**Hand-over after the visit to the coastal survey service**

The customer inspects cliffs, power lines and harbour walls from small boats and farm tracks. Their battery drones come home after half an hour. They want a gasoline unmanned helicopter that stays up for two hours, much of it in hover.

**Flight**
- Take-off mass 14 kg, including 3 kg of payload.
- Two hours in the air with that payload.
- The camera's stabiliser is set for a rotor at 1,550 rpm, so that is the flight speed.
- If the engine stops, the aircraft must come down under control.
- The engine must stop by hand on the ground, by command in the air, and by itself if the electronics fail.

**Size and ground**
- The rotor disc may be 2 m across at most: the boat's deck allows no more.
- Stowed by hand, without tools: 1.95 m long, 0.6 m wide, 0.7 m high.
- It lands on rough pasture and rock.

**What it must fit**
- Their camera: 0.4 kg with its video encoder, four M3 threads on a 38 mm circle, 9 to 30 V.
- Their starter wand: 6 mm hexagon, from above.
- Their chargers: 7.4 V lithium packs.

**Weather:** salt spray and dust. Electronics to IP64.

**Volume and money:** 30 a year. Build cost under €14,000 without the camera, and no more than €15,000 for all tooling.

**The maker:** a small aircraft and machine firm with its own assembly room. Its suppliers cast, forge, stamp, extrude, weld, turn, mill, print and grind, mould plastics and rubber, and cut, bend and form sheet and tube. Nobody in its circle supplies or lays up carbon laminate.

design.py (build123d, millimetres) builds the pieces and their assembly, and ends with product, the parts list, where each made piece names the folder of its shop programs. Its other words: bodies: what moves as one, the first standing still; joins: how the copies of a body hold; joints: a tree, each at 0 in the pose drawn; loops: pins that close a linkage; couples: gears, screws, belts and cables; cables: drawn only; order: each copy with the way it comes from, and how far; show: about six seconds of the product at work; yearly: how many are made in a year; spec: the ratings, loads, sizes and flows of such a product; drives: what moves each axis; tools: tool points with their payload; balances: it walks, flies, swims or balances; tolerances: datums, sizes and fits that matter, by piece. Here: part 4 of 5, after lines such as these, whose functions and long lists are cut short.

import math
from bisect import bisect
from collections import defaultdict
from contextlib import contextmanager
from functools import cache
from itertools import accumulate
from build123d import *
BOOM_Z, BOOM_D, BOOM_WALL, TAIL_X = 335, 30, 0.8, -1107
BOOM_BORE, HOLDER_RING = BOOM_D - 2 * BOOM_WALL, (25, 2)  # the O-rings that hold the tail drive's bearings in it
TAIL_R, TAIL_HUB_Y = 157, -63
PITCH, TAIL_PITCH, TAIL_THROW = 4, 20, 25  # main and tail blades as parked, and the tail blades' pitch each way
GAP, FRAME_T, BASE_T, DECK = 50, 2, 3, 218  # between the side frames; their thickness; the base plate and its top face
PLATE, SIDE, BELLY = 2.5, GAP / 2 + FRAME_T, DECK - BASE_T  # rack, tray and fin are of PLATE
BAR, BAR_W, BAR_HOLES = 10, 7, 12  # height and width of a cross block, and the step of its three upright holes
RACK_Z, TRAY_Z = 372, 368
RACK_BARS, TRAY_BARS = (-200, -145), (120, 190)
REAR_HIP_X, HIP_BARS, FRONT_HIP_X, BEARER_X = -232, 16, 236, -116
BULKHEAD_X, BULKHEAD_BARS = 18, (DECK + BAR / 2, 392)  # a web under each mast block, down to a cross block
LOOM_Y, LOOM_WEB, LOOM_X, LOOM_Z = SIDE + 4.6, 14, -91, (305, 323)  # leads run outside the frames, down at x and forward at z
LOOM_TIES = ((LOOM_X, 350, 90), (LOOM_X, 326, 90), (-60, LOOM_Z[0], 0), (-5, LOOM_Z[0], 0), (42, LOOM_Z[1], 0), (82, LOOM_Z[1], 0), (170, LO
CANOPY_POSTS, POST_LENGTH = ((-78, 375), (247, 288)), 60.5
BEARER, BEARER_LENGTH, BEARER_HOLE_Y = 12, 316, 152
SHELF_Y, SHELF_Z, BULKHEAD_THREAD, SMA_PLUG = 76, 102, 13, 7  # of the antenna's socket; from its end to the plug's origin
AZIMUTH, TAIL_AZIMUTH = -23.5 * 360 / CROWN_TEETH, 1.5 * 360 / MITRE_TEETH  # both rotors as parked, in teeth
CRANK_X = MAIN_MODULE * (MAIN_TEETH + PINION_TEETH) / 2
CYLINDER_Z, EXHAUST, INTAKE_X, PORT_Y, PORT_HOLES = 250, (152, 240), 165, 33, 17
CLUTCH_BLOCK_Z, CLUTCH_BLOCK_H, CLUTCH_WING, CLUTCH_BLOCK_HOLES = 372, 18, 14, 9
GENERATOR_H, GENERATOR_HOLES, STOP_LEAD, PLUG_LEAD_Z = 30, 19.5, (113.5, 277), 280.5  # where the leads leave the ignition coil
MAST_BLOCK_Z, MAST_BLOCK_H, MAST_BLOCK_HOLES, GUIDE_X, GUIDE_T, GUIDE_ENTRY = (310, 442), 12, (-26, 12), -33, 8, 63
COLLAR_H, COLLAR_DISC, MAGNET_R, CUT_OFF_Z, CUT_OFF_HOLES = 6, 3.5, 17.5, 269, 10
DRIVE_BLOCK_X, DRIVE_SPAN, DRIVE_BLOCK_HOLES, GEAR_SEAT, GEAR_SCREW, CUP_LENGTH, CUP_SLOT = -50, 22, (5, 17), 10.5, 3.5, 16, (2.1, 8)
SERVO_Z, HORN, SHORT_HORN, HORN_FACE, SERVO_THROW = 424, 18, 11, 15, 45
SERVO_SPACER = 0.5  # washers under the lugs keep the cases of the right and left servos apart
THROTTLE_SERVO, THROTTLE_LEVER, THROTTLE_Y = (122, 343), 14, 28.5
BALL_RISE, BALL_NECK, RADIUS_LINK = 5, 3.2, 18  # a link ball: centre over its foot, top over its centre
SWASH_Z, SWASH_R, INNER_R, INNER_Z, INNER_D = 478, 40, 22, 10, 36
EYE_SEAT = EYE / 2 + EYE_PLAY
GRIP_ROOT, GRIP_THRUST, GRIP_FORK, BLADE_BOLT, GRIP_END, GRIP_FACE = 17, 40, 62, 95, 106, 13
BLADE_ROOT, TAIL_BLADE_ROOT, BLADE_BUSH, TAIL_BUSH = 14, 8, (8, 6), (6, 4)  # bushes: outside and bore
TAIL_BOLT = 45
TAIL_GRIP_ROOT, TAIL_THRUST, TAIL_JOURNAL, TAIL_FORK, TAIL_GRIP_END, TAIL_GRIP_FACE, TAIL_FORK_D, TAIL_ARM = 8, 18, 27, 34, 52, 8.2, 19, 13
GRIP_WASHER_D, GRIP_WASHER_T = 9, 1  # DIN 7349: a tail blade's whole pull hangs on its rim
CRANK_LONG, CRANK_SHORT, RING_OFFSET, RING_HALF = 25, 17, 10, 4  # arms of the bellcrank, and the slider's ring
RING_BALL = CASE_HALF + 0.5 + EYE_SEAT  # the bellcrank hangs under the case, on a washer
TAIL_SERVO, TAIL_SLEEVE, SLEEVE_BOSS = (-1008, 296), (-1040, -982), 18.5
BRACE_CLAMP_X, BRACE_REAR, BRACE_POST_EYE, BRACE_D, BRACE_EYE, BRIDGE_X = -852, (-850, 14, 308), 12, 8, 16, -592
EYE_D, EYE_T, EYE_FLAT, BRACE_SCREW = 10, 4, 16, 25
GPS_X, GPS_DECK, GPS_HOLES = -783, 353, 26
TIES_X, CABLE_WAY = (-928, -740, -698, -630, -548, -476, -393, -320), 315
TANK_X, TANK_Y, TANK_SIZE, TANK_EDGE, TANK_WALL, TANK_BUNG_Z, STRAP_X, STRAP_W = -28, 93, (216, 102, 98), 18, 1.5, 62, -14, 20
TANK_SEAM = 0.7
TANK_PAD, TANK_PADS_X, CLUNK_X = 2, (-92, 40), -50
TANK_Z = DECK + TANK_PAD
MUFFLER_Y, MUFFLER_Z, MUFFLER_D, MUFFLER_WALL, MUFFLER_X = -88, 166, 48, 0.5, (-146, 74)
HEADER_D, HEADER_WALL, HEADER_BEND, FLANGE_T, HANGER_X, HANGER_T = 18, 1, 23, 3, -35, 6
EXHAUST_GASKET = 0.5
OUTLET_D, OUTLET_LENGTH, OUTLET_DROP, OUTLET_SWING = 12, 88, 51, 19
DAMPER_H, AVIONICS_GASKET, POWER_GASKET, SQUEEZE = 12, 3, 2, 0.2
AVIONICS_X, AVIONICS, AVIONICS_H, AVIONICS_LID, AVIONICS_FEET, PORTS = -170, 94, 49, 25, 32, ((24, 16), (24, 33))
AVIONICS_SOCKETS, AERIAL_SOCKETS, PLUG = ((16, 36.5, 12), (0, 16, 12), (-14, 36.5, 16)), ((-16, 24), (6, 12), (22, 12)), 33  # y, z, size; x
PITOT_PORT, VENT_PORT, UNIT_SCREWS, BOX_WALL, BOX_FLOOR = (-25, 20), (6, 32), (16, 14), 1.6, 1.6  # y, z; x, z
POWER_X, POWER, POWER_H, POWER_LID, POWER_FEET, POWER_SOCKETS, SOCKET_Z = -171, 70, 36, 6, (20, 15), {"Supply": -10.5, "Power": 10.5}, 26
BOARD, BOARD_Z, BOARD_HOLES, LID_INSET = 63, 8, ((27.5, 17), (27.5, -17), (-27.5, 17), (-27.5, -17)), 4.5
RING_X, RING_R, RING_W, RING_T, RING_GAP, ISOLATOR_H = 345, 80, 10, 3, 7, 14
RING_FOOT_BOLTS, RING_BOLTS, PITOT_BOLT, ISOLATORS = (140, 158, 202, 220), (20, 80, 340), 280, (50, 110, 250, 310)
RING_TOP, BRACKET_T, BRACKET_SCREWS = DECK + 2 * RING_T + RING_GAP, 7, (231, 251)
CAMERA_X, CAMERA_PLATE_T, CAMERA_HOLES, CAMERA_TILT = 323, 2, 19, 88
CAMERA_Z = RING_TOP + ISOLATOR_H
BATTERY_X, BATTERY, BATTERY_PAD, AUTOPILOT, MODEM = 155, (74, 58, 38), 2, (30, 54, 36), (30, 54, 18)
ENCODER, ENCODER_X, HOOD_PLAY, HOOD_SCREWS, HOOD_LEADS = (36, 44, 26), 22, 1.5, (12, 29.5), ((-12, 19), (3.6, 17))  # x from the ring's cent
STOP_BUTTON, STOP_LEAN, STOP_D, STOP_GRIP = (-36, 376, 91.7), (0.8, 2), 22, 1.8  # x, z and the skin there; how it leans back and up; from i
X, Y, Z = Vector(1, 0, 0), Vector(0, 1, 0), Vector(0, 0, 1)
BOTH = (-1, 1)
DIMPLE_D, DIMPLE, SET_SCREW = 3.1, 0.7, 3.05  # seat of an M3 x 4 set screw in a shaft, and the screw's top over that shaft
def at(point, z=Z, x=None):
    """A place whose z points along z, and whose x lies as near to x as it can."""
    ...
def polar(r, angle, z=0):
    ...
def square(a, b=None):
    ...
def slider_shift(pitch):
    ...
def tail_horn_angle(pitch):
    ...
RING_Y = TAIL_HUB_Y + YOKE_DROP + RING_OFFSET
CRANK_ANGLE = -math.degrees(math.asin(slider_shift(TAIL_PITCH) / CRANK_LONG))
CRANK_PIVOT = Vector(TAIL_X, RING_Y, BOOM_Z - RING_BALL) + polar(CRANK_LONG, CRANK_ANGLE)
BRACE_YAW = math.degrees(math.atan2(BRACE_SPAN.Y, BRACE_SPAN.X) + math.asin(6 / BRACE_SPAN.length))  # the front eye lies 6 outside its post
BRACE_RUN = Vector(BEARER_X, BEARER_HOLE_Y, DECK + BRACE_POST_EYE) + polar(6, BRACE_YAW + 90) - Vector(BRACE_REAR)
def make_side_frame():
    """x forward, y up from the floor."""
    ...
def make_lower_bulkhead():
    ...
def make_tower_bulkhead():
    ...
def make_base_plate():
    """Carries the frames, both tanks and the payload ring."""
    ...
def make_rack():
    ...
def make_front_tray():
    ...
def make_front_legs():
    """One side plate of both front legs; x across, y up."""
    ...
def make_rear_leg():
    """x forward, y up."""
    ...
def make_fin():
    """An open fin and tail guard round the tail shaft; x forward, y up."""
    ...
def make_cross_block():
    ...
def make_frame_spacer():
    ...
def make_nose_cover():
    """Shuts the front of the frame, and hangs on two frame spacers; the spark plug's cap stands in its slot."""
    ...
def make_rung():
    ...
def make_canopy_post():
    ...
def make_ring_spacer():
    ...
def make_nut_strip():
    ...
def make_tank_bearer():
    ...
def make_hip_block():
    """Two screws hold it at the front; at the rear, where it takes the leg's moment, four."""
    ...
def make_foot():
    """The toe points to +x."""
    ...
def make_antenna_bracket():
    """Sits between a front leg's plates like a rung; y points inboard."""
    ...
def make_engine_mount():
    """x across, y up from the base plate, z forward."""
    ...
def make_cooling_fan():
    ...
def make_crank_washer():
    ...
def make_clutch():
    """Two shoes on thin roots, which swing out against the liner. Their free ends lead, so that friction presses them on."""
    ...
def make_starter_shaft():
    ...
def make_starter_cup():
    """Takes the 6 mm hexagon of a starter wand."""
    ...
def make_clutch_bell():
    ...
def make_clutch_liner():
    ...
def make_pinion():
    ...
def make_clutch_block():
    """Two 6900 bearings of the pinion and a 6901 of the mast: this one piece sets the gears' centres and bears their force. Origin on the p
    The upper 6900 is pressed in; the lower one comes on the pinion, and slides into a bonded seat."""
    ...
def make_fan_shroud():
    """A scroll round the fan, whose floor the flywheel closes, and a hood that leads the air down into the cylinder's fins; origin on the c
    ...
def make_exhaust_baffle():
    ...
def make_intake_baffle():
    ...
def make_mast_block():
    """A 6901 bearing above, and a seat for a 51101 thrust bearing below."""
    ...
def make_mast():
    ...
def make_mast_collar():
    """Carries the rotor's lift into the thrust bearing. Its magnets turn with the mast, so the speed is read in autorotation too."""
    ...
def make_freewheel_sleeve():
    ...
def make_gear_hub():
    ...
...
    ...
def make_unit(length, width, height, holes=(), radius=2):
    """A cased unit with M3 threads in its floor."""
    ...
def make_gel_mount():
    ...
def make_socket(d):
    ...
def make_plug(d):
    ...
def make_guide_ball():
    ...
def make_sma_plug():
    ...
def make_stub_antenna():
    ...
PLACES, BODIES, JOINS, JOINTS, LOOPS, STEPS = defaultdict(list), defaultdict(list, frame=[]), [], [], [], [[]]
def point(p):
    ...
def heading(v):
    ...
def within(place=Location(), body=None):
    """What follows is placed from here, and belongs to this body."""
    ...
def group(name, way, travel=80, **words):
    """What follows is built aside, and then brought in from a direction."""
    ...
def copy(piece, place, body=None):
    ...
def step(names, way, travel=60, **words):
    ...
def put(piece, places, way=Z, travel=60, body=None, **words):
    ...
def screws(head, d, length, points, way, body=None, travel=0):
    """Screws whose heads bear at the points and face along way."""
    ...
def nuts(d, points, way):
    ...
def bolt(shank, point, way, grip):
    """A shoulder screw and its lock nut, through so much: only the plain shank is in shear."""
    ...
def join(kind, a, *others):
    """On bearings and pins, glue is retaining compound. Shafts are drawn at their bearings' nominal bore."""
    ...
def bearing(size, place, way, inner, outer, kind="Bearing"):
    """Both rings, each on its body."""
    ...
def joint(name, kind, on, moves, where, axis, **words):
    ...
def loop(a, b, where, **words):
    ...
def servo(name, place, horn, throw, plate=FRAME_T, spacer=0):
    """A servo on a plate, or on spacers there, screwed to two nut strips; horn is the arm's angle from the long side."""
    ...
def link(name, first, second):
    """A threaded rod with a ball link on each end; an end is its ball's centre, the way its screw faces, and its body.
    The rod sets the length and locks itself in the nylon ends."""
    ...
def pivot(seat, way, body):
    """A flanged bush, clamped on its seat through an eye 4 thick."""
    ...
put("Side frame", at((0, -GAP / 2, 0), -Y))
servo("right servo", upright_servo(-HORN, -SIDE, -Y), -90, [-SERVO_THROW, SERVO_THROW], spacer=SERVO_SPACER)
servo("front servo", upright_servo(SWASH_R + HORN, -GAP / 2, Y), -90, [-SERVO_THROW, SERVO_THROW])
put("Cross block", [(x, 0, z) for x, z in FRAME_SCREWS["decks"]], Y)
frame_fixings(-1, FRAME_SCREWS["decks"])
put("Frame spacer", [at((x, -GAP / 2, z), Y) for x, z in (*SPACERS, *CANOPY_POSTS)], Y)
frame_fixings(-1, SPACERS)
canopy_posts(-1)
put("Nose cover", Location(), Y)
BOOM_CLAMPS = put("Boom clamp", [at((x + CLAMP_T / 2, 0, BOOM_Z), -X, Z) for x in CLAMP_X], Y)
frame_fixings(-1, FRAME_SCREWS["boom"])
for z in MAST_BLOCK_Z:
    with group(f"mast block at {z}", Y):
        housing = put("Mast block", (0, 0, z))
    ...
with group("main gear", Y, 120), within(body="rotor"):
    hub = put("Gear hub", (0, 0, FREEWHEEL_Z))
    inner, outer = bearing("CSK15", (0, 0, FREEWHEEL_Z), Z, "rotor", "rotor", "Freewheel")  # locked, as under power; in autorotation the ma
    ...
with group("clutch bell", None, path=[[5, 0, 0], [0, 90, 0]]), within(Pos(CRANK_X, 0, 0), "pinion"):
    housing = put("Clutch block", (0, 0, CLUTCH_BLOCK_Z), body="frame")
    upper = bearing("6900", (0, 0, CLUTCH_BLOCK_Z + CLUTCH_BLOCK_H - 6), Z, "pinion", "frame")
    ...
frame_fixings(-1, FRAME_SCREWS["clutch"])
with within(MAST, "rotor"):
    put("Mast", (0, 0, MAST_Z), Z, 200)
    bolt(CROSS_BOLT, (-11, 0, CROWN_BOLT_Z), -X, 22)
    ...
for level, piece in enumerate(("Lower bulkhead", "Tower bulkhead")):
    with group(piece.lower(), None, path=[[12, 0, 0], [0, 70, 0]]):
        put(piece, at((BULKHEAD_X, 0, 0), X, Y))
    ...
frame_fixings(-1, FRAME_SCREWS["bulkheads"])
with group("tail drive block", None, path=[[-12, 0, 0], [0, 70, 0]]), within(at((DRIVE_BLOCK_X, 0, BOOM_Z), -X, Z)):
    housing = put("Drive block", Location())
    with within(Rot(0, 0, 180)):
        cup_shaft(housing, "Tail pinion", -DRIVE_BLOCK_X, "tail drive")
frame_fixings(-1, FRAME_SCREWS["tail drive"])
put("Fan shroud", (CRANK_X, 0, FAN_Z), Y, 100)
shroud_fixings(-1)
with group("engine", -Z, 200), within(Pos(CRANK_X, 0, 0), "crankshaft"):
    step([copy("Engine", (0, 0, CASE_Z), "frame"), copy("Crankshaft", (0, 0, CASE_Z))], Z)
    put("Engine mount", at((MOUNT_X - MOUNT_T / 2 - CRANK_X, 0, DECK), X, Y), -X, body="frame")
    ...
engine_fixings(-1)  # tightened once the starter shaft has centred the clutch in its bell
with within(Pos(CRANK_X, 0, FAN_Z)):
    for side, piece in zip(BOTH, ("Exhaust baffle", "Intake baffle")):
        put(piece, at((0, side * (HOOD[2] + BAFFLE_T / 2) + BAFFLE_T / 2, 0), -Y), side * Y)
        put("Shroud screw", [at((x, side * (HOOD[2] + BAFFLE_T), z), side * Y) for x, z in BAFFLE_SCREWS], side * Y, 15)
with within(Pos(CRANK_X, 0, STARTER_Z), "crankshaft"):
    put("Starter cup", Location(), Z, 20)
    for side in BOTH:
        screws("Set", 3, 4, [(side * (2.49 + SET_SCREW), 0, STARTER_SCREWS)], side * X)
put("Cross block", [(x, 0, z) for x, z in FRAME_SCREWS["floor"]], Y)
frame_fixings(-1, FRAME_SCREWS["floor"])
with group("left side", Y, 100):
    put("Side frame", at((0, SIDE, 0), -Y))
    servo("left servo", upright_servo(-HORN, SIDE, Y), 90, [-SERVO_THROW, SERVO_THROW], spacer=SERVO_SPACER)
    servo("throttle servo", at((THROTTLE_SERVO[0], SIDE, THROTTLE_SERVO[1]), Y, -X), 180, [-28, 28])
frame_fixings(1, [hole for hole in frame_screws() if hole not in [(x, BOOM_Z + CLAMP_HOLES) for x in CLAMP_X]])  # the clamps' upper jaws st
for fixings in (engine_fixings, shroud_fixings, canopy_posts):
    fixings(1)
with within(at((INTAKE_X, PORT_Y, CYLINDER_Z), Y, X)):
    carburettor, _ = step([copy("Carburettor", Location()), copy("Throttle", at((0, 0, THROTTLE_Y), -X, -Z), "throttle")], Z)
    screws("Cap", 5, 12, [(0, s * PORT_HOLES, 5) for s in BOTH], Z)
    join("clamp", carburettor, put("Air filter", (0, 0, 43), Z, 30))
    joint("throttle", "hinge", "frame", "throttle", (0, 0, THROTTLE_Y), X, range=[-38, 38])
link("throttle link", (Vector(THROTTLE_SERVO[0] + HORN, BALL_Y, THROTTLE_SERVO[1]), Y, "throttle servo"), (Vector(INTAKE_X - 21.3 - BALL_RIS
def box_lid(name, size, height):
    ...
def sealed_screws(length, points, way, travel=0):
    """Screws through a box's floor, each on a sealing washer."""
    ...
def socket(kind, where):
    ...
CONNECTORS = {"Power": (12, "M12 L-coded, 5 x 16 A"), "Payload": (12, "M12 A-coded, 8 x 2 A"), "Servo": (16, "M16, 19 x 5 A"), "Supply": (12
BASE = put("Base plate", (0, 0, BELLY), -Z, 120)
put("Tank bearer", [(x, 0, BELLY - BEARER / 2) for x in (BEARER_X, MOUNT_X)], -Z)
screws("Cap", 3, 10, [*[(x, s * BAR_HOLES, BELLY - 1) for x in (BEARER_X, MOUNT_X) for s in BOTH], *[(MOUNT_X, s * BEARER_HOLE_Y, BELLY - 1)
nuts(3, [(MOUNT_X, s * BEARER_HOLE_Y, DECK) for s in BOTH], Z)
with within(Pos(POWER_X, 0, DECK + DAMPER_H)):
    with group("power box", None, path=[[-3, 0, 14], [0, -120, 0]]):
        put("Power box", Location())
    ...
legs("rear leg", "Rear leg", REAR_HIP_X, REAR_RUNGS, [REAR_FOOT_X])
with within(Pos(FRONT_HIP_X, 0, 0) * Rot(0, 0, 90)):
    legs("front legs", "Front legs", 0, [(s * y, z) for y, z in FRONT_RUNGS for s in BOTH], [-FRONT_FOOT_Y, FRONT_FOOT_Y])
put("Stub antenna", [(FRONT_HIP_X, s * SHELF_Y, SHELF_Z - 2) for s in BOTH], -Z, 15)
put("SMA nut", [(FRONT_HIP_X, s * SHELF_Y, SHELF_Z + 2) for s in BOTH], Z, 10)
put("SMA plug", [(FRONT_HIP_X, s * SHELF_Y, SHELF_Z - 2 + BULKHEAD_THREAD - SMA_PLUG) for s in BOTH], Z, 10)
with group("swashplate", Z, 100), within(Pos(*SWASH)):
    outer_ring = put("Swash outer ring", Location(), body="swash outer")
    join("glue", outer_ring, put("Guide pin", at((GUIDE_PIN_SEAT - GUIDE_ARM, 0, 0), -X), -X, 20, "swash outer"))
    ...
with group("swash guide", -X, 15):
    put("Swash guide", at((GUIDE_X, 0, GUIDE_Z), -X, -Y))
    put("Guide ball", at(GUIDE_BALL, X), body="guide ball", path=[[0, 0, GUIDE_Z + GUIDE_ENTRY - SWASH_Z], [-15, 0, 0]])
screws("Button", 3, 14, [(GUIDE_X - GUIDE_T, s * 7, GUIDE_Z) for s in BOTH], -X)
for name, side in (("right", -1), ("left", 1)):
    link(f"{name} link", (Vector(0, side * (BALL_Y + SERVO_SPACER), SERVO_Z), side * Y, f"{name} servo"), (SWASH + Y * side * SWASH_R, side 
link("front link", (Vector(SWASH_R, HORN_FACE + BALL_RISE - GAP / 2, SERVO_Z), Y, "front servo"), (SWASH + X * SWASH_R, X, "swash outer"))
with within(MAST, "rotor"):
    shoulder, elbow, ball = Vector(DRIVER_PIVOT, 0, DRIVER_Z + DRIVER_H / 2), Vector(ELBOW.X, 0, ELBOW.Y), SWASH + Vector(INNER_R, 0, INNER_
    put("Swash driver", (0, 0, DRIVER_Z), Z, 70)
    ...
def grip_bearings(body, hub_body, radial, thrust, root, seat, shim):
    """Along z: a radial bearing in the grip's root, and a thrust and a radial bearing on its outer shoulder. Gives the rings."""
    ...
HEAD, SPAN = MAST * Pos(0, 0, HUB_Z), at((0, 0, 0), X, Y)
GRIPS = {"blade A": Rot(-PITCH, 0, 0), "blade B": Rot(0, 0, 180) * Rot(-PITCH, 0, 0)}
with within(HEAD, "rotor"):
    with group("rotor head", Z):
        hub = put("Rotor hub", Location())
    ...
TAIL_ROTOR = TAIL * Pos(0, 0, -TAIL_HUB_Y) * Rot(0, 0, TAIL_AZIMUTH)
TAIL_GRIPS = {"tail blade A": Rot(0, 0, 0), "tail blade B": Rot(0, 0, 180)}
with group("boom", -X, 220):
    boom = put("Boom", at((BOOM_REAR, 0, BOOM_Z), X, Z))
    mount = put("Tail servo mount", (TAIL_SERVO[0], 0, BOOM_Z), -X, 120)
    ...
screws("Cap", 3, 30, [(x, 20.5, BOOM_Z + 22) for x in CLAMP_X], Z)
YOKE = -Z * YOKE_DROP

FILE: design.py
with within(TAIL_ROTOR, "tail rotor"):
    with group("pitch slider", Z), within(Pos(*YOKE), "tail slider"):
        sleeve = put("Slider sleeve", Location())
        with group("slider ring", Z, 20), within(Pos(0, 0, -RING_OFFSET) * Rot(0, 0, -90 - TAIL_AZIMUTH), "slider ring"):
            ring = put("Slider ring", Location())
            rings = [bearing("MR128", (0, 0, -RING_HALF), -Z, "tail slider", "slider ring")]
            put("Shim 8x10x1", (0, 0, -0.5), Z, 10, "tail slider")
            rings.append(bearing("MR128", (0, 0, 0.5), Z, "tail slider", "slider ring"))
            put("Ball stud", at((RING_BALL, 0, 0), X), X, 12)
        join("glue", ring, *[outer for _, outer in rings])
        join("press", sleeve, *[inner for inner, _ in rings], put("Slider yoke", Location(), Z, 15))
    with group("tail head", Z, 30):
        put("Tail hub", SPAN * Rot(0, 0, 90))
        for name, place in TAIL_GRIPS.items():
            with within(place * Rot(-TAIL_PITCH, 0, 0) * SPAN):
                with group(f"grip of {name}", Z, 40):
                    grip = put("Tail grip", Location(), body=name)
                    join("press", grip, *[outer for _, outer in grip_bearings(name, "tail rotor", "MR126", "F6-12M", TAIL_GRIP_ROOT, TAIL_THRUST, ("Shim 6x8x0.5", 0.5))])
                put("Heavy washer M3", (0, 0, TAIL_JOURNAL), Z, 40)
                screws("Cap", 3, 8, [(0, 0, TAIL_JOURNAL + GRIP_WASHER_T)], Z)
                joint(f"pitch of {name}", "hinge", "tail rotor", name, (0, 0, TAIL_GRIP_ROOT), -Z, range=[-TAIL_THROW - TAIL_PITCH, TAIL_THROW - TAIL_PITCH])
    for side in BOTH:
        screws("Set", 3, 4, [Y * side * (2.98 + SET_SCREW)], side * Y)
    joint("tail rotor", "hinge", "frame", "tail rotor", (0, 0, TAIL_HUB_Y), -Z)
    joint("tail slider", "slide", "tail rotor", "tail slider", YOKE, Z, range=[round(slider_shift(TAIL_PITCH) - slider_shift(s * TAIL_THROW), 1) for s in (1, -1)])
    joint("slider ring", "hinge", "tail slider", "slider ring", YOKE - Z * RING_OFFSET, Z)
    for name, place in TAIL_GRIPS.items():
        with within(place):
            ball = (Rot(-TAIL_PITCH, 0, 0) * Pos(TAIL_GRIP_ROOT - BALL_RISE, TAIL_ARM, 0)).position
            eye = YOKE + Vector(ball.X, TAIL_ARM)
            step([copy("Tail link", at(ball, -X, eye - ball), f"link of {name}"), copy("Tail link ball", at(ball, -X), name)], Y, 12)
            pivot(eye - X * EYE_SEAT, X, "tail slider")
            screws("Cap", 2.5, 12, [ball - X * BALL_NECK], -X, name)
            joint(f"link of {name}", "hinge", "tail slider", f"link of {name}", eye, X, range=[-8, 8])
            loop(f"link of {name}", name, ball, type="ball")
        with within(place * Rot(-TAIL_PITCH, 0, 0), name):
            with group(name, X, 30):
                join("glue", put("Tail blade", (TAIL_BOLT, 0, 0)), put("Tail blade bush", (TAIL_BOLT, 0, 0), Z, 12))
            bolt(TAIL_BUSH[1], (TAIL_BOLT, 0, TAIL_GRIP_FACE), Z, 2 * TAIL_GRIP_FACE)
put("Washer M2.5", CRANK_PIVOT + Z * EYE_SEAT, -Z, 5)
put("Bellcrank", Pos(*CRANK_PIVOT) * Rot(0, 0, CRANK_ANGLE), -Z, 10, "bellcrank")
pivot(CRANK_PIVOT + Z * EYE_SEAT, -Z, "frame")
joint("bellcrank", "hinge", "frame", "bellcrank", CRANK_PIVOT, Z, range=[-3, 24])
loop("bellcrank", "slider ring", (TAIL_X, RING_Y, BOOM_Z - RING_BALL), type="slot", axis=[1, 0, 0], along=[0, 0, 1])  # a ball in a bore
TAIL_HORN = tail_horn_angle(TAIL_PITCH)
servo("tail servo", at((TAIL_SERVO[0], 0, TAIL_SERVO[1]), -Y), 90 - TAIL_HORN, [int(TAIL_HORN - tail_horn_angle(s * TAIL_THROW)) for s in (1, -1)], 4.5)
horn = polar(SHORT_HORN, 90 - TAIL_HORN)
link("tail pushrod", (Vector(TAIL_SERVO[0] + horn.X, -HORN_FACE - BALL_RISE, TAIL_SERVO[1] + horn.Y), -Y, "tail servo"), (CRANK_PIVOT + polar(CRANK_SHORT, 90 + CRANK_ANGLE, -2 - BALL_RISE), -Z, "bellcrank"))
joint("tail drive", "hinge", "frame", "tail drive", (DRIVE_BLOCK_X, 0, BOOM_Z), -X)
joint("pinion", "hinge", "frame", "pinion", (CRANK_X, 0, CLUTCH_BLOCK_Z), Z)
joint("crankshaft", "hinge", "frame", "crankshaft", (CRANK_X, 0, CYLINDER_Z), Z)

# Braces and satellite antenna
BRACES = []
for side in BOTH:
    rear, run, out = Vector(BRACE_REAR[0], side * BRACE_REAR[1], BRACE_REAR[2]), Vector(BRACE_RUN.X, side * BRACE_RUN.Y, BRACE_RUN.Z), polar(1, side * (90 + BRACE_YAW))
    put("Brace post", Pos(BEARER_X, side * BEARER_HOLE_Y, DECK) * Rot(0, 0, side * BRACE_YAW), Z, 20)
    screws("Cap", 3, 10, [(BEARER_X, side * BEARER_HOLE_Y, BELLY - 1)], -Z, travel=25)
    with group(f"brace {side}", out, 30):
        BRACES.append(put("Brace", at(rear + run.normalized() * BRACE_EYE, run, out)))
        join("glue", BRACES[-1], put("Brace end", at(rear, run, out), -run, 20), put("Brace end", at(rear + run, -run, out), run, 20))
        for end in (at(rear, run, out), at(rear + run, -run, out)):
            with within(end):
                screws("Cap", 2.5, 6, [(BRACE_D / 2, 0, BRACE_SCREW)], X)
    screws("Cap", 3, 8, [rear + out * 2], out)
    screws("Cap", 3, 12, [rear + run + out * 2], out)
middle = Vector(BRACE_RUN.X, 0, BRACE_RUN.Z)
join("glue", put("Brace bridge", at(Vector(BRACE_REAR[0], 0, BRACE_REAR[2]) + middle * ((BRIDGE_X - BRACE_REAR[0]) / middle.X), middle.cross(Y), middle), middle.cross(Y), 10), *BRACES)
with within(Pos(GPS_X, 0, GPS_DECK)):
    with group("satellite antenna", Z):
        put("GPS plate", (0, 0, DAMPER_H))
        put("GNSS antenna", (0, 0, DAMPER_H + 2))
        screws("Button", 3, 6, [(s * 15, 0, DAMPER_H) for s in BOTH], -Z)
    screws("Button", 3, 6, [(x, y, DAMPER_H + 2) for x, y in square(GPS_HOLES)], Z)
join("tie", boom, *put("Cable tie", [(x, 0, BOOM_Z) for x in TIES_X], in_place="tied"))

# Exhaust and tanks
MUFFLER = at((0, MUFFLER_Y, MUFFLER_Z), X, Z)
PORT = Vector(EXHAUST[0], -PORT_Y - EXHAUST_GASKET, EXHAUST[1])
put("Exhaust gasket", at(PORT, Y), -Y)
with group("exhaust", -Y, 150):
    can = put("Muffler tube", MUFFLER * Pos(0, 0, MUFFLER_X[0]))
    join("weld", can, put("Muffler baffle", MUFFLER * Pos(0, 0, MUFFLER_X[0] + 12), -X))
    join("clamp", can, put("Muffler hanger", MUFFLER * Pos(0, 0, HANGER_X), X, 130))
    screws("Cap", 3, 12, [(HANGER_X, MUFFLER_Y - MUFFLER_D / 2 - 7, MUFFLER_Z - 6.5)], -Z)
    dome = at((MUFFLER_X[0], MUFFLER_Y, MUFFLER_Z), -X, Vector(0, -math.sin(math.radians(OUTLET_SWING)), -math.cos(math.radians(OUTLET_SWING))))
    rear, front = put("Muffler rear", dome, -X), put("Muffler front", MUFFLER * Pos(0, 0, MUFFLER_X[1]), X)
    with within(dome):
        join("weld", rear, put("Outlet", at(outlet_way() * 20, outlet_way()), outlet_way()))  # TIG
    header = put("Header", PORT, X)
    join("weld", can, rear, front)
    join("weld", header, front, put("Exhaust flange", at(PORT, -Y), Y))
screws("Cap", 5, 10, [PORT + (s * PORT_HOLES, -FLANGE_T, 0) for s in BOTH], -Y)
screws("Countersunk", 3, 8, [(HANGER_X, MUFFLER_Y + s * 6, DECK) for s in BOTH], Z)
for side in BOTH:
    join("glue", BASE, *put("Tank pad", [(x, side * TANK_Y, DECK) for x in TANK_PADS_X], Z, 10))
    with group(f"tank {side}", None, path=[[0, 0, 20], [0, side * 150, 0]]), within(Pos(TANK_X, side * TANK_Y, TANK_Z)):
        tank = put("Fuel tank", Location())
        put("Clunk", at((CLUNK_X, 0, TANK_WALL + 6), X), path=[[0, 0, TANK_BUNG_Z - TANK_WALL - 6], [TANK_SIZE[0], 0, 0]])  # swings on its hose, and so follows the fuel
        join("press", tank, put("Tank bung", at((TANK_SIZE[0] / 2 + TANK_SEAM, 0, TANK_BUNG_Z), X), X, 20))  # its own screw spreads it behind the wall
    join("tie", put("Tank strap", (STRAP_X, side * TANK_Y, TANK_Z), in_place="tied"), tank)

# Avionics and battery
with within(Pos(AVIONICS_X, 0, RACK_Z)):
    with group("rack", Z):
        put("Rack", Location())
        put("Gel mount", [(x, y, PLATE) for x, y in square(AVIONICS_FEET)])
        screws("Button", 3, 6, square(AVIONICS_FEET), -Z)
    screws("Button", 3, 8, [(x - AVIONICS_X, s * BAR_HOLES, PLATE) for x in RACK_BARS for s in BOTH], Z)
    with within(Pos(0, 0, PLATE + DAMPER_H)):
        with group("avionics box", Z, 100):
            put("Avionics box", Location())
            put("Pitot union", at((AVIONICS / 2, *PITOT_PORT), X), X, 15)
            put("Socket nut M6", at((AVIONICS / 2 - BOX_WALL, *PITOT_PORT), -X, Z), -X, 12)
            autopilot = put("Autopilot", (-UNIT_SCREWS[0], 0, BOX_FLOOR))
            put("Radio modem", (UNIT_SCREWS[0], 0, BOX_FLOOR))
            sealed_screws(8, square(*UNIT_SCREWS), -Z)
            join("glue", autopilot, put("Servo fuse block", (-UNIT_SCREWS[0], 0, BOX_FLOOR + AUTOPILOT[2])))  # foam tape
            for side, holes, piece, nut in ((-1, PORTS, "Service socket", "Socket nut M9"), (1, AERIAL_SOCKETS, "SMA socket", "SMA nut"), (1, [VENT_PORT], "Vent", "Socket nut M6")):
                put(piece, [at((x, side * AVIONICS / 2, z), side * Y) for x, z in holes], side * Y, 15)
                put(nut, [at((x, side * (AVIONICS / 2 - BOX_WALL), z), -side * Y) for x, z in holes], -side * Y, 8)
            put("SMA plug", [at((x, AVIONICS / 2, z), Y) for x, z in AERIAL_SOCKETS], Y, 10)
            for kind, (y, z, _) in zip(CONNECTORS, AVIONICS_SOCKETS):
                socket(kind, (AVIONICS / 2, y, z))
                put(f"{kind} plug", at((AVIONICS / 2, y, z), X), X, 12)
        sealed_screws(6, [(x, y, BOX_FLOOR) for x, y in square(AVIONICS_FEET)], Z, 60)
        box_lid("Avionics", AVIONICS, AVIONICS_H)
tray = put("Front tray", (BATTERY_X, 0, TRAY_Z))
screws("Countersunk", 3, 8, [(x, s * BAR_HOLES, TRAY_Z + PLATE) for x in TRAY_BARS for s in BOTH], Z)
join("glue", tray, put("Battery pad", (BATTERY_X, 0, TRAY_Z + PLATE)))
battery = put("Battery", (BATTERY_X, 0, TRAY_Z + PLATE + BATTERY_PAD))
join("tie", put("Battery strap", (BATTERY_X, 0, TRAY_Z + PLATE + BATTERY_PAD), in_place="tied"), battery)

# Payload ring and camera
with within(Pos(RING_X, 0, 0)):
    put("Payload ring", (0, 0, DECK), X, 100)
    put("Ring spacer", [polar(RING_R, a, DECK + RING_T) for a in (*RING_FOOT_BOLTS, *RING_BOLTS)])
    with group("pitot", Z), within(Pos(*polar(RING_R, PITOT_BOLT, DECK + RING_T))):
        join("glue", put("Pitot holder", Location()), put("Pitot tube", at(*pitot_line()), pitot_line()[1]))
    with group("upper ring", None, path=[[0, 0, 6], [120, 0, 0]]):
        put("Payload ring", (0, 0, RING_TOP - RING_T))
        put("Wire rope isolator", [Location(polar(RING_R, a, RING_TOP), (0, 0, a + 90)) for a in ISOLATORS])
        screws("Button", 3, 6, [polar(RING_R, a, RING_TOP - RING_T) for a in ISOLATORS], -Z)
    put("Ring bracket", (0, 0, RING_TOP), path=[[40, 0, 0], [0, 0, 60]])
    for side in BOTH:
        screws("Button", 3, 8, [(x - RING_X, side * SIDE, RING_TOP + BRACKET_T / 2) for x in BRACKET_SCREWS], side * Y)
    for angles, length, over, under in ((RING_FOOT_BOLTS, 30, RING_TOP + BRACKET_T, BELLY), ((*RING_BOLTS, PITOT_BOLT), 20, RING_TOP, DECK)):
        screws("Cap", 3, length, [polar(RING_R, a, over) for a in angles], Z)
        nuts(3, [polar(RING_R, a, under) for a in angles], -Z)
    with group("camera plate", Z, 130):
        put("Camera plate", (0, 0, CAMERA_Z))
        put("Video encoder", (ENCODER_X, 0, CAMERA_Z + CAMERA_PLATE_T))
        sealed_screws(8, [(ENCODER_X, s * 12, CAMERA_Z) for s in BOTH], -Z)
        put("Encoder gasket", (ENCODER_X, 0, CAMERA_Z + CAMERA_PLATE_T), Z, 40)
        put("Encoder hood", (ENCODER_X, 0, CAMERA_Z + CAMERA_PLATE_T), Z, 40)
        put("Shroud screw", [at((ENCODER_X + x, y, CAMERA_Z), -Z) for x, y in square(*HOOD_SCREWS)], -Z, 15)
    screws("Button", 3, 6, [polar(RING_R, a, CAMERA_Z + CAMERA_PLATE_T) for a in ISOLATORS], Z)
with within(Pos(CAMERA_X, 0, CAMERA_Z)):
    CAMERA = step([copy("Camera base", Location()), copy("Camera yoke", Location(), "camera yoke"), copy("Camera head", Pos(0, 0, -CAMERA_TILT) * Rot(0, 150, 0), "camera head")], -Z)
    screws("Button", 3, 8, [polar(CAMERA_HOLES, 45 + 90 * k, CAMERA_PLATE_T) for k in range(4)], Z)
    joint("camera pan", "hinge", "frame", "camera yoke", (0, 0, -26), Z, range=[-180, 180])
    joint("camera tilt", "hinge", "camera yoke", "camera head", (0, 0, -CAMERA_TILT), -Y, range=[-30, 150])


def cable(d, finish, *corners):
    """A lead through corners, each rounded to a little over three diameters."""
    points = [Vector(c) for c in corners]
    ways = [(b - a).normalized() for a, b in zip(points, points[1:])]
    through = [(points[0], ways[0])]
    for corner, u, v in zip(points[1:], ways, ways[1:]):
        reach = 3.3 * d * math.tan(math.radians(u.get_angle(v)) / 2)
        through += [(corner - u * reach, u), (corner + v * reach, v)]
    return {"d": d, "finish": finish, "through": [["frame", point(p), heading(u)] for p, u in [*through, (points[-1], ways[-1])]]}


def parted(lead, piece, straight, way):
    """Cuts a lead in the middle of one of its straights, and puts a piece between the two ends."""
    before, after = lead["through"][:2 * straight + 1], lead["through"][2 * straight + 1:]
    middle, u = (Vector(before[-1][1]) + Vector(after[0][1])) / 2, before[-1][2]
    put(piece, at(middle, u, way), way, 100)
    first, second = (["frame", point(middle + Vector(u) * s * IN_LINE[piece] / 2), u] for s in BOTH)
    return {**lead, "through": [*before, first]}, {**lead, "through": [second, *after]}


# Electrics
# Bus, 17 V 7 A: the generator, through the power board's rectifier. Its three-core lead and the battery's lead end in the power box's right plug (K-coded, 5 x 16 A), which fits no other socket.
# Flight rail, 6.9 to 8.2 V, 16 A peak: the board's 5 A step-down converter. The battery backs it through a 15 A fuse and a diode, and is charged from it through a resistor, with 0.25 A at 7.4 V; its connector is the main switch.
#   The trunk takes the rail from the left plug (L-coded: two ways each for supply and return, one for the payload) to the autopilot and the radio modem (1.1 A).
#   Right, left, front, throttle and tail servo: 3 A at stall; each has a 4 A fuse of its own in the servo fuse block, a three-core lead of 0.5 mm2 (supply, return, pulse) from the 19-way plug (5 A a way) with an in-line connector, and its driver and potentiometer inside.
# Payload rail, 12 to 17 V, 2 A fuse: from the bus, or at idle and with the engine stopped from the board's step-up converter; by the trunk and the payload lead to the video encoder and the camera with its two motors, drivers and encoders (0.6 A).
# 5 V, 0.5 A: made in the autopilot for the Hall rotor speed sensor and the ignition cut-off (19-way plug) and the GNSS antenna (its coaxial lead).
# Stop: the magneto's 300 V stay out of both boxes and the looms. Two shielded pairs earth the coil to the crankcase, each by itself: one through the latching stop button in the canopy, and one through the
#   opto-isolated ignition cut-off, whose contact is shut unless the autopilot keeps sending it pulses. So a stop command, a hung autopilot, a broken signal lead or a dead supply stops the engine. There is no brake.
LEAD, COAX, HOSE = "black rubber", "#3a3c40 rubber", "#c9c531 plastic"
POWER_IN, POWER_OUT = (Vector(POWER_X + POWER / 2 + PLUG, y, DECK + DAMPER_H + SOCKET_Z) for y in POWER_SOCKETS.values())
BOX = Vector(AVIONICS_X, 0, RACK_Z + PLATE + DAMPER_H)
TRUNK, PAYLOAD, SERVO_PLUG = (BOX + Vector(AVIONICS / 2 + PLUG, y, z) for y, z, _ in AVIONICS_SOCKETS)
AERIALS = [BOX + Vector(x, AVIONICS / 2 + 13, z) for x, z in AERIAL_SOCKETS]
UNDER_BOOM, BUNG = BOOM_Z - BOOM_D / 2 - 2, Vector(TANK_X + TANK_SIZE[0] / 2 + TANK_SEAM + 16, TANK_Y, TANK_Z + TANK_BUNG_Z)
PITOT = Vector(RING_X, 0, DECK + RING_T) + polar(RING_R, PITOT_BOLT) + pitot_line()[0] - pitot_line()[1] * 24
LOW, HIGH = LOOM_Z
CABLES = [
    cable(4, LEAD, (CRANK_X - 23, 0, 199), (8, 0, 199), (-30, POWER_IN.Y, 254), POWER_IN - Z * 2),  # generator
    *parted(cable(4, LEAD, (130, BATTERY[1] / 2, 392), (130, 66, 392), (130, 66, HIGH - 3), (112, LOOM_Y, HIGH - 3), (34, LOOM_Y, HIGH - 3), (12, LOOM_Y, LOW - 3), (-72, LOOM_Y, LOW - 3), (-72, LOOM_Y, 274),
                  (-72, POWER_IN.Y, POWER_IN.Z + 2), POWER_IN + Z * 2), "Battery connector", 1, X),  # battery
    cable(4.5, LEAD, POWER_OUT, (-84, POWER_OUT.Y, POWER_OUT.Z), (LOOM_X + 4, 42, 272), (LOOM_X - 3, LOOM_Y, 306), (LOOM_X - 3, LOOM_Y, 380), (-75, 58, TRUNK.Z), (-73, TRUNK.Y, TRUNK.Z), TRUNK),
    cable(2.5, LEAD, (BULKHEAD_X - 6, 17, CUT_OFF_Z), (BULKHEAD_X - 6, 35, CUT_OFF_Z), (92, 35, 262), (STOP_LEAD[0], 46, STOP_LEAD[1]), (STOP_LEAD[0], 14, STOP_LEAD[1])),  # cut-off to the coil, and its return to the crankcase
    cable(2.5, LEAD, SERVO_PLUG + Vector(0, -1.3, 2.3), (-78, -15.3, 425.3), (-84, -40, 420), (LOOM_X - 3, -LOOM_Y, 385), (LOOM_X - 3, -LOOM_Y, LOW - 4), (4, -LOOM_Y, LOW - 4), (BULKHEAD_X - 6, -LOOM_Y, CUT_OFF_Z),
          (BULKHEAD_X - 6, -17, CUT_OFF_Z)),  # the cut-off's supply and pulses
    cable(4, LEAD, (CRANK_X + 54, 0, PLUG_LEAD_Z), (CRANK_X + 152, 0, PLUG_LEAD_Z), (CRANK_X + 162, 0, CYLINDER_Z + 8)),  # coil to spark plug
    *parted(cable(2.5, LEAD, SERVO_PLUG, (-76, -14, 423), (-60, -7, 416), (-HORN - 10, -7, 416)), "Lead connector", 2, Z - X),  # right servo
    *parted(cable(2.5, LEAD, SERVO_PLUG + Y * 2.6, (-80, -11.4, 423), (-62, 5, 427), (-HORN - 10, 5, 427)), "Lead connector", 2, Z - X),  # left servo
    *parted(cable(2.5, LEAD, SERVO_PLUG - Y * 2.6, (-76, -16.6, 423), (-72, -44, 421), (-40, -46, 398), (SWASH_R + HORN - 10, -46, 398)), "Lead connector", 3, -Y),  # front servo
    *parted(cable(2.5, LEAD, SERVO_PLUG + Vector(0, 1.3, -2.3), (-80, -12.7, 420.7), (-80, 4, 411), (-84, LOOM_Y, 411), (LOOM_X + 3, LOOM_Y, 385), (LOOM_X + 3, LOOM_Y, LOW + 3), (10, LOOM_Y, LOW + 3), (32, LOOM_Y, HIGH + 3),
                  (184, LOOM_Y, HIGH + 3), (184, LOOM_Y, 345), (184, 8, 345), (THROTTLE_SERVO[0] + 30, 8, 345)), "Lead connector", 7, Y),  # throttle servo
    cable(2, LEAD, SERVO_PLUG + Z * 2.6, (-79, -14, 425.6), (-86, -38, 420), (LOOM_X - 5.6, -LOOM_Y, 385), (LOOM_X - 5.6, -LOOM_Y, 288), (-66, -LOOM_Y, 288), (-62, -14, 296), (-45, 0, MAST_BLOCK_Z[0] - 3),
          (-MAGNET_R - 4, 0, MAST_BLOCK_Z[0] - 3)),  # rotor speed
    *parted(cable(2.5, LEAD, SERVO_PLUG + Vector(0, -1.3, -2.3), (-70, -17, 420), (-70, -20, 401), (-90, -20, 392), (-90, -20, 304), (-130, -8, 304), (-262, -1.7, 306), (-300, -1.7, UNDER_BOOM), (-748, -1.7, UNDER_BOOM),
          (-760, -1.7, CABLE_WAY), (-886, -1.7, CABLE_WAY), (-915, -1.7, UNDER_BOOM), (-938, -1.7, UNDER_BOOM), (-975, 20, TAIL_SERVO[1]), (TAIL_SERVO[0] + 10, 20, TAIL_SERVO[1])), "Lead connector", 12, -Z),  # tail servo
    cable(2.5, COAX, AERIALS[0], AERIALS[0] + Y * 10, (-190, 66, 360), (-200, 38, 300), (-210, 4, 300), (-262, 1.7, 306), (-300, 1.7, UNDER_BOOM), (-708, 1.7, UNDER_BOOM), (-718, 21, 322), (-726, 21, 374), (-742, 0, 374), (GPS_X + 28.5, 0, 374)),  # GNSS
    *[cable(2.5, COAX, start, start + Y * 10, (start.X, 66, 360), (start.X, 38, 290), (start.X + 6, 5 * s, 290), (-50, 5 * s, 290), (-45, 8 * s, 196), (30, 30 * s, 195), (190, 30 * s, 196), (205, 60 * s, 150),
            (FRONT_HIP_X, SHELF_Y * s, 142), (FRONT_HIP_X, SHELF_Y * s, SHELF_Z + 11 + BULKHEAD_THREAD - SMA_PLUG)) for start, s in zip(AERIALS[1:], BOTH)],  # leg antennas
    cable(3.5, LEAD, PAYLOAD, (-75, 0, PAYLOAD.Z), (-85, -46, PAYLOAD.Z - 3), (LOOM_X, -LOOM_Y, 372), (LOOM_X, -LOOM_Y, LOW), (15, -LOOM_Y, LOW), (34, -LOOM_Y, HIGH - 3), (225, -LOOM_Y, HIGH - 3), (262, -LOOM_Y, 312), (290, -20, 300),
          (325, -12, 266), (RING_X + 4, -12, 266)),  # payload
    cable(3, LEAD, (RING_X + 4, 4, 264), (CAMERA_X, 0, 264), (CAMERA_X, 0, CAMERA_Z)),  # camera
    *[cable(3, LEAD, (POWER_X + POWER / 2 - 8, y, POWER_IN.Z), (POWER_X + 16, y, POWER_IN.Z), (POWER_X + 16, y, DECK + DAMPER_H + BOARD_Z + 1.6)) for y in POWER_SOCKETS.values()],  # sockets to the board
    cable(3, LEAD, TRUNK - X * (PLUG + 8), BOX + Vector(-1, *AVIONICS_SOCKETS[0][:2])),  # trunk socket to the autopilot
    cable(3, LEAD, SERVO_PLUG - X * (PLUG + 8), SERVO_PLUG - X * (PLUG + 16), BOX + Vector(10, SERVO_PLUG.Y, 43), BOX + Vector(-2, SERVO_PLUG.Y, 43)),  # servo socket to the fuse block
    cable(2.5, LEAD, BOX + Vector(-30, 0, 43), BOX + Vector(-40, 0, 43), BOX + Vector(-40, 0, 24), BOX + Vector(-31, 0, 24)),  # fuse block to the autopilot
    cable(2, LEAD, PAYLOAD - X * (PLUG + 8), BOX + Vector(31, 0, AVIONICS_SOCKETS[1][1])),  # payload socket to the modem
    cable(2, LEAD, BOX + Vector(12, 0, BOX_FLOOR + MODEM[2]), BOX + Vector(12, 0, 29), BOX + Vector(-1, 0, 29)),  # modem to the autopilot
    *[cable(2, COAX, BOX + Vector(x, side * (AVIONICS / 2 - 8), z), BOX + Vector(x, side * 27, z)) for side, (x, z) in [*[(1, s) for s in AERIAL_SOCKETS], (-1, PORTS[0])]],
    cable(2, LEAD, BOX + Vector(PORTS[1][0], 8 - AVIONICS / 2, PORTS[1][1]), BOX + Vector(PORTS[1][0], -23, PORTS[1][1]), BOX + Vector(-1, -23, PORTS[1][1])),
    # The engine draws from the left tank, and that from the right one, which is vented. Both are filled through the filter's valve.
    cable(5, HOSE, (BUNG.X, -BUNG.Y - 5, BUNG.Z), (122, -104, 280), (134, -114, 238), (106, -114, 208), (108, -60, 205), (108, 100, 205), (124, 110, 240), (122, 100, BUNG.Z), BUNG + Y * 5),
    *parted(cable(5, HOSE, BUNG - Y * 5, (114, 86, BUNG.Z), (112, 67, 205), (INTAKE_X + 10, 67, 205), (INTAKE_X + 10, PORT_Y + 34, CYLINDER_Z - 21)), "Fuel filter", 2, -Z),
    cable(5, HOSE, (BUNG.X, 5 - BUNG.Y, BUNG.Z), (116, -86, BUNG.Z), (115, -52, 250), (115, -52, 199), (115, 48, 199), (115, 48, 170)),  # vent, away from the exhaust
    *[cable(4, HOSE, (BUNG.X - 30, y - 5, BUNG.Z), (40, y - 5, BUNG.Z), (-20, y, TANK_Z + TANK_WALL + 6), (TANK_X + CLUNK_X, y, TANK_Z + TANK_WALL + 6)) for y in (-TANK_Y, TANK_Y)],  # pick-ups

    *[cable(4, "brass", (BUNG.X - 30, y + 5, BUNG.Z), (44, y + 5, BUNG.Z), (30, y + 5, TANK_Z + TANK_SIZE[2] - TANK_WALL - 2)) for y in (-TANK_Y, TANK_Y)],  # vent tubes
    cable(4, HOSE, PITOT, (290, -82, 213), (250, -52, 226), (222, -42, 232), (212, -LOOM_Y - 6, HIGH + 3), (186, -LOOM_Y, HIGH + 3), (34, -LOOM_Y, HIGH + 3), (12, -LOOM_Y, LOW + 4), (LOOM_X + 4, -LOOM_Y, LOW + 4),
          (LOOM_X + 4, -LOOM_Y, 380), BOX + Vector(AVIONICS / 2 + 34, *PITOT_PORT),
          BOX + Vector(AVIONICS / 2 + 10, *PITOT_PORT)),  # pitot line
    cable(3, HOSE, BOX + Vector(AVIONICS / 2 - 12, *PITOT_PORT), BOX + Vector(24, -26, 26), BOX + Vector(10, -14, 26), BOX + Vector(-1, -14, 26)),
]

for side, frame in zip(BOTH, ("Side frame-1", "Side frame-2")):
    join("tie", frame, *put("Loom tie", [at((x, side * SIDE, z), side * Z.rotate(Axis.Y, angle), X.rotate(Axis.Y, angle)) for x, z, angle in LOOM_TIES], in_place="tied"))

# Canopy and blades
POST_END = SIDE + POST_LENGTH
with group("canopy", None, path=[[30, 0, 72], [650, 0, 0]]):
    halves = [put("Canopy right", at((0, 0, 0), -Y)), put("Canopy left", at((0, 0, 0), -Y), Y)]
    join("glue", *halves)  # solvent cement
    for side, half in zip(BOTH, halves):
        join("snap", half, *put("Grommet", [at((x, side * POST_END, z), side * Y) for x, z in CANOPY_POSTS], side * Y, 15))
    with within(at((0, 0, 0), -Y)):
        seat, out = stop_button_seat()
        put("Stop button", at(seat, out), out, 20)
        put(f"Socket nut M{STOP_D}", at(seat - out * STOP_GRIP, -out), -out, 12)
        STOP_END = Vector(point(seat - out * 11 - X * (STOP_D / 2 - 2)))
CABLES += parted(cable(2.5, LEAD, STOP_END, STOP_END - X * 16, (-74, -62, 332), (-74, -37, 326), (-74, -37, 258), (92, -36, 258), (STOP_LEAD[0], -46, STOP_LEAD[1]), (STOP_LEAD[0], -14, STOP_LEAD[1])), "Stop connector", 1, -X)  # stop button
for side in BOTH:
    put("Thumb screw", [at((x, side * (POST_END + 5.6), z), side * Y) for x, z in CANOPY_POSTS], side * Y, 20)
for name, place in GRIPS.items():
    with within(HEAD * place, name):
        with group(name, X, 40):
            lower, spar, upper, bush = (put(piece, (BLADE_BOLT, 0, 0), Z, 20) for piece in ("Blade lower", "Blade spar", "Blade upper", "Blade bush"))
            join("glue", lower, spar, upper, bush)  # epoxy; blades are then weighed, and matched in pairs within 0.2 g with tape
            join("glue", upper, spar, bush)
        # Main and tail blades are held by their bolt's friction, so they lag in flight and fold by hand; here they move with their grips
        bolt(BLADE_BUSH[1], (BLADE_BOLT, 0, GRIP_FACE), Z, 2 * GRIP_FACE)


def copies(piece, shape):
    return [place * shape for place in PLACES[piece]]


if __name__ == "__main__":
    assembly = Compound(children=[
        *copies("Side frame", make_side_frame()),  # Side frame
        *copies("Nut strip", make_nut_strip()),  # Nut strip
        *copies("Cross block", make_cross_block()),  # Cross block
        *copies("Frame spacer", make_frame_spacer()),  # Frame spacer
        *copies("Boom clamp", make_boom_clamp()),  # Boom clamp
        *copies("Mast block", make_mast_block()),  # Mast block
        *copies("Gear hub", make_gear_hub()),  # Gear hub
        *copies("Main gear", make_main_gear()),  # Main gear
        *copies("Freewheel sleeve", make_freewheel_sleeve()),  # Freewheel sleeve
        *copies("Mast", make_mast()),  # Mast
        *copies("Mast collar", make_mast_collar()),  # Mast collar
        *copies("Drive block", make_drive_block()),  # Drive block
        *copies("Cup shaft", make_cup_shaft()),  # Cup shaft
        *copies("Clutch block", make_clutch_block()),  # Clutch block
        *copies("Pinion", make_pinion()),  # Pinion
        *copies("Clutch bell", make_clutch_bell()),  # Clutch bell
        *copies("Clutch liner", make_clutch_liner()),  # Clutch liner
        *copies("Fan shroud", make_fan_shroud()),  # Fan shroud
        *copies("Engine mount", make_engine_mount()),  # Engine mount
        *copies("Cooling fan", make_cooling_fan()),  # Cooling fan
        *copies("Crank washer", make_crank_washer()),  # Crank washer
        *copies("Clutch", make_clutch()),  # Clutch
        *copies("Starter shaft", make_starter_shaft()),  # Starter shaft
        *copies("Starter cup", make_starter_cup()),  # Starter cup
        *copies("Canopy post", make_canopy_post()),  # Canopy post
        *copies("Base plate", make_base_plate()),  # Base plate
        *copies("Tank bearer", make_tank_bearer()),  # Tank bearer
        *copies("Power box", make_power_box()),  # Power box
        *copies("Power board", make_power_board()),  # Power board
        *copies("Power gasket", make_power_gasket()),  # Power gasket
        *copies("Power lid", make_power_lid()),  # Power lid
        *copies("Rear leg", make_rear_leg()),  # Rear leg
        *copies("Hip block", make_hip_block()),  # Hip block
        *copies("Rung", make_rung()),  # Rung
        *copies("Foot", make_foot()),  # Foot
        *copies("Front legs", make_front_legs()),  # Front legs
        *copies("Antenna bracket", make_antenna_bracket()),  # Antenna bracket
        *copies("Swash outer ring", make_swash_outer_ring()),  # Swash outer ring
        *copies("Swash inner ring", make_swash_inner_ring()),  # Swash inner ring
        *copies("Swash guide", make_swash_guide()),  # Swash guide
        *copies("Swash driver", make_swash_driver()),  # Swash driver
        *copies("Follower arm", make_follower_arm()),  # Follower arm
        *copies("Pivot bush", make_pivot_bush()),  # Pivot bush
        *copies("Rotor hub", make_rotor_hub()),  # Rotor hub
        *copies("Head cap", make_head_cap()),  # Head cap
        *copies("Damper", make_damper()),  # Damper
        *copies("Spindle", make_spindle()),  # Spindle
        *copies("Main grip", make_main_grip()),  # Main grip
        *copies("Pitch arm", make_pitch_arm()),  # Pitch arm
        *copies("Boom", make_boom()),  # Boom
        *copies("Tail servo mount", make_tail_servo_mount()),  # Tail servo mount
        *copies("Brace clamp", make_brace_clamp()),  # Brace clamp
        *copies("GPS saddle", make_gps_saddle()),  # GPS saddle
        *copies("Tail case", make_tail_case()),  # Tail case
        *copies("Tail socket", make_tail_socket()),  # Tail socket
        *copies("Tail shaft", make_tail_shaft()),  # Tail shaft
        *copies("Tail spacer", make_tail_spacer()),  # Tail spacer
        *copies("Tail cap", make_tail_cap()),  # Tail cap
        *copies("Fin", make_fin()),  # Fin
        *copies("Drive tube", make_drive_tube()),  # Drive tube
        *copies("Bearing holder", make_bearing_holder()),  # Bearing holder
        *copies("Slider sleeve", make_slider_sleeve()),  # Slider sleeve
        *copies("Slider ring", make_slider_ring()),  # Slider ring
        *copies("Slider yoke", make_slider_yoke()),  # Slider yoke
        *copies("Tail hub", make_tail_hub()),  # Tail hub
        *copies("Tail grip", make_tail_grip()),  # Tail grip
        *copies("Tail blade", make_tail_blade()),  # Tail blade
        *copies("Bellcrank", make_bellcrank()),  # Bellcrank
        *copies("Brace post", make_brace_post()),  # Brace post
        *copies("Brace", make_brace()),  # Brace
        *copies("Brace end", make_brace_end()),  # Brace end
        *copies("Brace bridge", make_brace_bridge()),  # Brace bridge
        *copies("GPS plate", make_gps_plate()),  # GPS plate
        *copies("Exhaust gasket", make_exhaust_gasket()),  # Exhaust gasket
        *copies("Muffler tube", make_muffler_tube()),  # Muffler tube
        *copies("Muffler baffle", make_muffler_baffle()),  # Muffler baffle
        *copies("Muffler hanger", make_muffler_hanger()),  # Muffler hanger
        *copies("Muffler rear", make_muffler_rear()),  # Muffler rear
        *copies("Muffler front", make_muffler_front()),  # Muffler front
        *copies("Outlet", make_outlet()),  # Outlet
        *copies("Header", make_header()),  # Header
        *copies("Exhaust flange", make_exhaust_flange()),  # Exhaust flange
        *copies("Tank pad", make_tank_pad()),  # Tank pad
        *copies("Fuel tank", make_fuel_tank()),  # Fuel tank
        *copies("Rack", make_rack()),  # Rack
        *copies("Avionics box", make_avionics_box()),  # Avionics box
        *copies("Avionics gasket", make_avionics_gasket()),  # Avionics gasket
        *copies("Avionics lid", make_avionics_lid()),  # Avionics lid
        *copies("Front tray", make_front_tray()),  # Front tray
        *copies("Battery pad", make_battery_pad()),  # Battery pad
        *copies("Payload ring", make_payload_ring()),  # Payload ring
        *copies("Ring spacer", make_ring_spacer()),  # Ring spacer
        *copies("Pitot holder", make_pitot_holder()),  # Pitot holder
        *copies("Ring bracket", make_ring_bracket()),  # Ring bracket
        *copies("Camera plate", make_camera_plate()),  # Camera plate
        *copies("Encoder gasket", make_encoder_gasket()),  # Encoder gasket
        *copies("Encoder hood", make_encoder_hood()),  # Encoder hood
        *copies("Canopy right", make_canopy_right()),  # Canopy right
        *copies("Canopy left", make_canopy_left()),  # Canopy left
        *copies("Blade lower", make_blade_lower()),  # Blade lower
        *copies("Blade upper", make_blade_upper()),  # Blade upper
        *copies("Lower bulkhead", make_lower_bulkhead()),  # Lower bulkhead
        *copies("Tower bulkhead", make_tower_bulkhead()),  # Tower bulkhead
        *copies("Damper sleeve", make_damper_sleeve()),  # Damper sleeve
        *copies("Tail blade bush", make_tail_blade_bush()),  # Tail blade bush
        *copies("Blade spar", make_blade_spar()),  # Blade spar
        *copies("Blade bush", make_blade_bush()),  # Blade bush
        *copies("Nose cover", make_nose_cover()),  # Nose cover
        *copies("Exhaust baffle", make_exhaust_baffle()),  # Exhaust baffle
        *copies("Intake baffle", make_intake_baffle()),  # Intake baffle
        *copies("Servo", make_servo()),  # Servo
        *copies("Servo horn", make_servo_horn()),  # Servo horn
        *copies("Cap screw M3x10, thread lock", make_screw("Cap", 3, 10)),  # Cap screw M3x10, thread lock
        *copies("Hall sensor", make_hall_sensor()),  # Hall sensor
        *copies("Bearing 6901 inner", make_bearing("6901", "inner")),  # Bearing 6901 inner
        *copies("Bearing 6901 outer", make_bearing("6901", "outer")),  # Bearing 6901 outer
        *copies("Freewheel CSK15 inner", make_bearing("CSK15", "inner")),  # Freewheel CSK15 inner
        *copies("Freewheel CSK15 outer", make_bearing("CSK15", "outer")),  # Freewheel CSK15 outer
        *copies("Button screw M3x10, thread lock", make_screw("Button", 3, 10)),  # Button screw M3x10, thread lock
        *copies("Rotor speed magnet", make_ring(4, 0, 0, 2)),  # Rotor speed magnet
        *copies("Washer M3", make_ring(7, 3.2, 0, SERVO_SPACER)),  # Washer M3
        *copies("Heavy washer M3", make_ring(GRIP_WASHER_D, 3.2, 0, GRIP_WASHER_T)),  # Heavy washer M3
        *copies("Button screw M3x8, thread lock", make_screw("Button", 3, 8)),  # Button screw M3x8, thread lock
        *copies("Crown gear", make_crown_gear()),  # Crown gear
        *copies("Lock nut M4", make_lock_nut(4)),  # Lock nut M4
        *copies("Thrust bearing 51101 inner", make_thrust_bearing("51101", "inner")),  # Thrust bearing 51101 inner
        *copies("Thrust bearing 51101 outer", make_thrust_bearing("51101", "outer")),  # Thrust bearing 51101 outer
        *copies("Cap screw M6x14, thread lock", make_screw("Cap", 6, 14)),  # Cap screw M6x14, thread lock
        *copies("Bearing 686 inner", make_bearing("686", "inner")),  # Bearing 686 inner
        *copies("Bearing 686 outer", make_bearing("686", "outer")),  # Bearing 686 outer
        *copies("Tail pinion", make_tail_pinion()),  # Tail pinion
        *copies("Set screw M3x4, thread lock", make_screw("Set", 3, 4)),  # Set screw M3x4, thread lock
        *copies("Bearing 6900 inner", make_bearing("6900", "inner")),  # Bearing 6900 inner
        *copies("Bearing 6900 outer", make_bearing("6900", "outer")),  # Bearing 6900 outer
        *copies("Starter bush", make_bush()),  # Starter bush
        *copies("Pinion clip", make_e_clip()),  # Pinion clip
        *copies("Set screw M4x4, thread lock", make_screw("Set", 4, 4)),  # Set screw M4x4, thread lock
        *copies("Engine", make_engine()),  # Engine
        *copies("Crankshaft", make_crankshaft()),  # Crankshaft
        *copies("Cap screw M5x16, thread lock", make_screw("Cap", 5, 16)),  # Cap screw M5x16, thread lock
        *copies("Cap screw M4x12, thread lock", make_screw("Cap", 4, 12)),  # Cap screw M4x12, thread lock
        *copies("Generator", make_generator()),  # Generator
        *copies("Generator rotor", make_generator_rotor()),  # Generator rotor
        *copies("Cap screw M3x35, thread lock", make_screw("Cap", 3, 35)),  # Cap screw M3x35, thread lock
        *copies("Cap screw M5x12, thread lock", make_screw("Cap", 5, 12)),  # Cap screw M5x12, thread lock
        *copies("Button screw M4x10, thread lock", make_screw("Button", 4, 10)),  # Button screw M4x10, thread lock
        *copies("Shroud screw", make_tapping_screw()),  # Shroud screw
        *copies("Post stud M3x16", make_ring(3, 0, -16, 0)),  # Post stud M3x16
        *copies("Carburettor", make_carburettor()),  # Carburettor
        *copies("Throttle", make_throttle()),  # Throttle
        *copies("Air filter", make_air_filter()),  # Air filter
        *copies("Link rod M2.5x77", make_ring(2.5, 0, -77, 0)),  # Link rod M2.5x77
        *copies("Link end", make_link_end()),  # Link end
        *copies("Link ball", make_link_ball()),  # Link ball
        *copies("Cap screw M2.5x12, thread lock", make_screw("Cap", 2.5, 12)),  # Cap screw M2.5x12, thread lock
        *copies("Lock nut M3", make_lock_nut(3)),  # Lock nut M3
        *copies("Gel mount", make_gel_mount()),  # Gel mount
        *copies("Sealing washer", make_ring(7, 3.2, 0, 0.5)),  # Sealing washer
        *copies("Button screw M3x6, thread lock", make_screw("Button", 3, 6)),  # Button screw M3x6, thread lock
        *copies("Cap screw M2.5x6, thread lock", make_screw("Cap", 2.5, 6)),  # Cap screw M2.5x6, thread lock
        *copies("Power socket", make_socket(12)),  # Power socket
        *copies("Socket nut M12", make_panel_nut(12, 14)),  # Socket nut M12
        *copies("Cap screw M3x8, thread lock", make_screw("Cap", 3, 8)),  # Cap screw M3x8, thread lock
        *copies("Power plug", make_plug(12)),  # Power plug
        *copies("Cap screw M3x25, thread lock", make_screw("Cap", 3, 25)),  # Cap screw M3x25, thread lock
        *copies("Stub antenna", make_stub_antenna()),  # Stub antenna
        *copies("SMA nut", make_panel_nut(6.35, 8)),  # SMA nut
        *copies("SMA plug", make_sma_plug()),  # SMA plug
        *copies("Guide pin", make_ring(3, 0, 0, 20)),  # Guide pin
        *copies("Bearing 6805 inner", make_bearing("6805", "inner")),  # Bearing 6805 inner
        *copies("Bearing 6805 outer", make_bearing("6805", "outer")),  # Bearing 6805 outer
        *copies("Washer M2.5", make_ring(6, 2.7, 0, 0.5)),  # Washer M2.5
        *copies("Swash circlip", make_circlip()),  # Swash circlip
        *copies("Swash ball seat", make_swash_ball_seat()),  # Swash ball seat
        *copies("Swash ball", make_swash_ball()),  # Swash ball
        *copies("Guide ball", make_guide_ball()),  # Guide ball
        *copies("Button screw M3x14, thread lock", make_screw("Button", 3, 14)),  # Button screw M3x14, thread lock
        *copies("Link rod M2.5x38", make_ring(2.5, 0, -38, 0)),  # Link rod M2.5x38
        *copies("Cap screw M2.5x10, thread lock", make_screw("Cap", 2.5, 10)),  # Cap screw M2.5x10, thread lock
        *copies("Follower link", make_radius_link(Y)),  # Follower link
        *copies("Follower ball", make_link_ball()),  # Follower ball
        *copies("Shim 8x10x1", make_ring(10, 8, 0, 1)),  # Shim 8x10x1
        *copies("Bearing 688 inner", make_bearing("688", "inner")),  # Bearing 688 inner
        *copies("Bearing 688 outer", make_bearing("688", "outer")),  # Bearing 688 outer
        *copies("Thrust bearing F8-16M inner", make_thrust_bearing("F8-16M", "inner")),  # Thrust bearing F8-16M inner
        *copies("Thrust bearing F8-16M outer", make_thrust_bearing("F8-16M", "outer")),  # Thrust bearing F8-16M outer
        *copies("Washer M5", make_ring(10, 5.3, 0, 1)),  # Washer M5
        *copies("Link rod M2.5x72", make_ring(2.5, 0, -72, 0)),  # Link rod M2.5x72
        *copies("Cap screw M3x12, thread lock", make_screw("Cap", 3, 12)),  # Cap screw M3x12, thread lock
        *copies("Insert M3", make_ring(4, 3, -4, 0)),  # Insert M3
        *copies("Mitre gear", make_mitre_gear()),  # Mitre gear
        *copies("Cap screw M2.5x8, thread lock", make_screw("Cap", 2.5, 8)),  # Cap screw M2.5x8, thread lock
        *copies("Holder O-ring", make_o_ring(*HOLDER_RING)),  # Holder O-ring
        *copies("Drive pin", make_ring(2, 1.2, 0, 12)),  # Drive pin
        *copies("Cap screw M3x30, thread lock", make_screw("Cap", 3, 30)),  # Cap screw M3x30, thread lock
        *copies("Ball stud", make_ball_stud()),  # Ball stud
        *copies("Tail link", make_radius_link(Z)),  # Tail link
        *copies("Tail link ball", make_link_ball()),  # Tail link ball
        *copies("Cap screw M3x20, thread lock", make_screw("Cap", 3, 20)),  # Cap screw M3x20, thread lock
        *copies("GNSS antenna", make_unit(57, 57, 18, [(-15, 0), (15, 0)], 28)),  # GNSS antenna
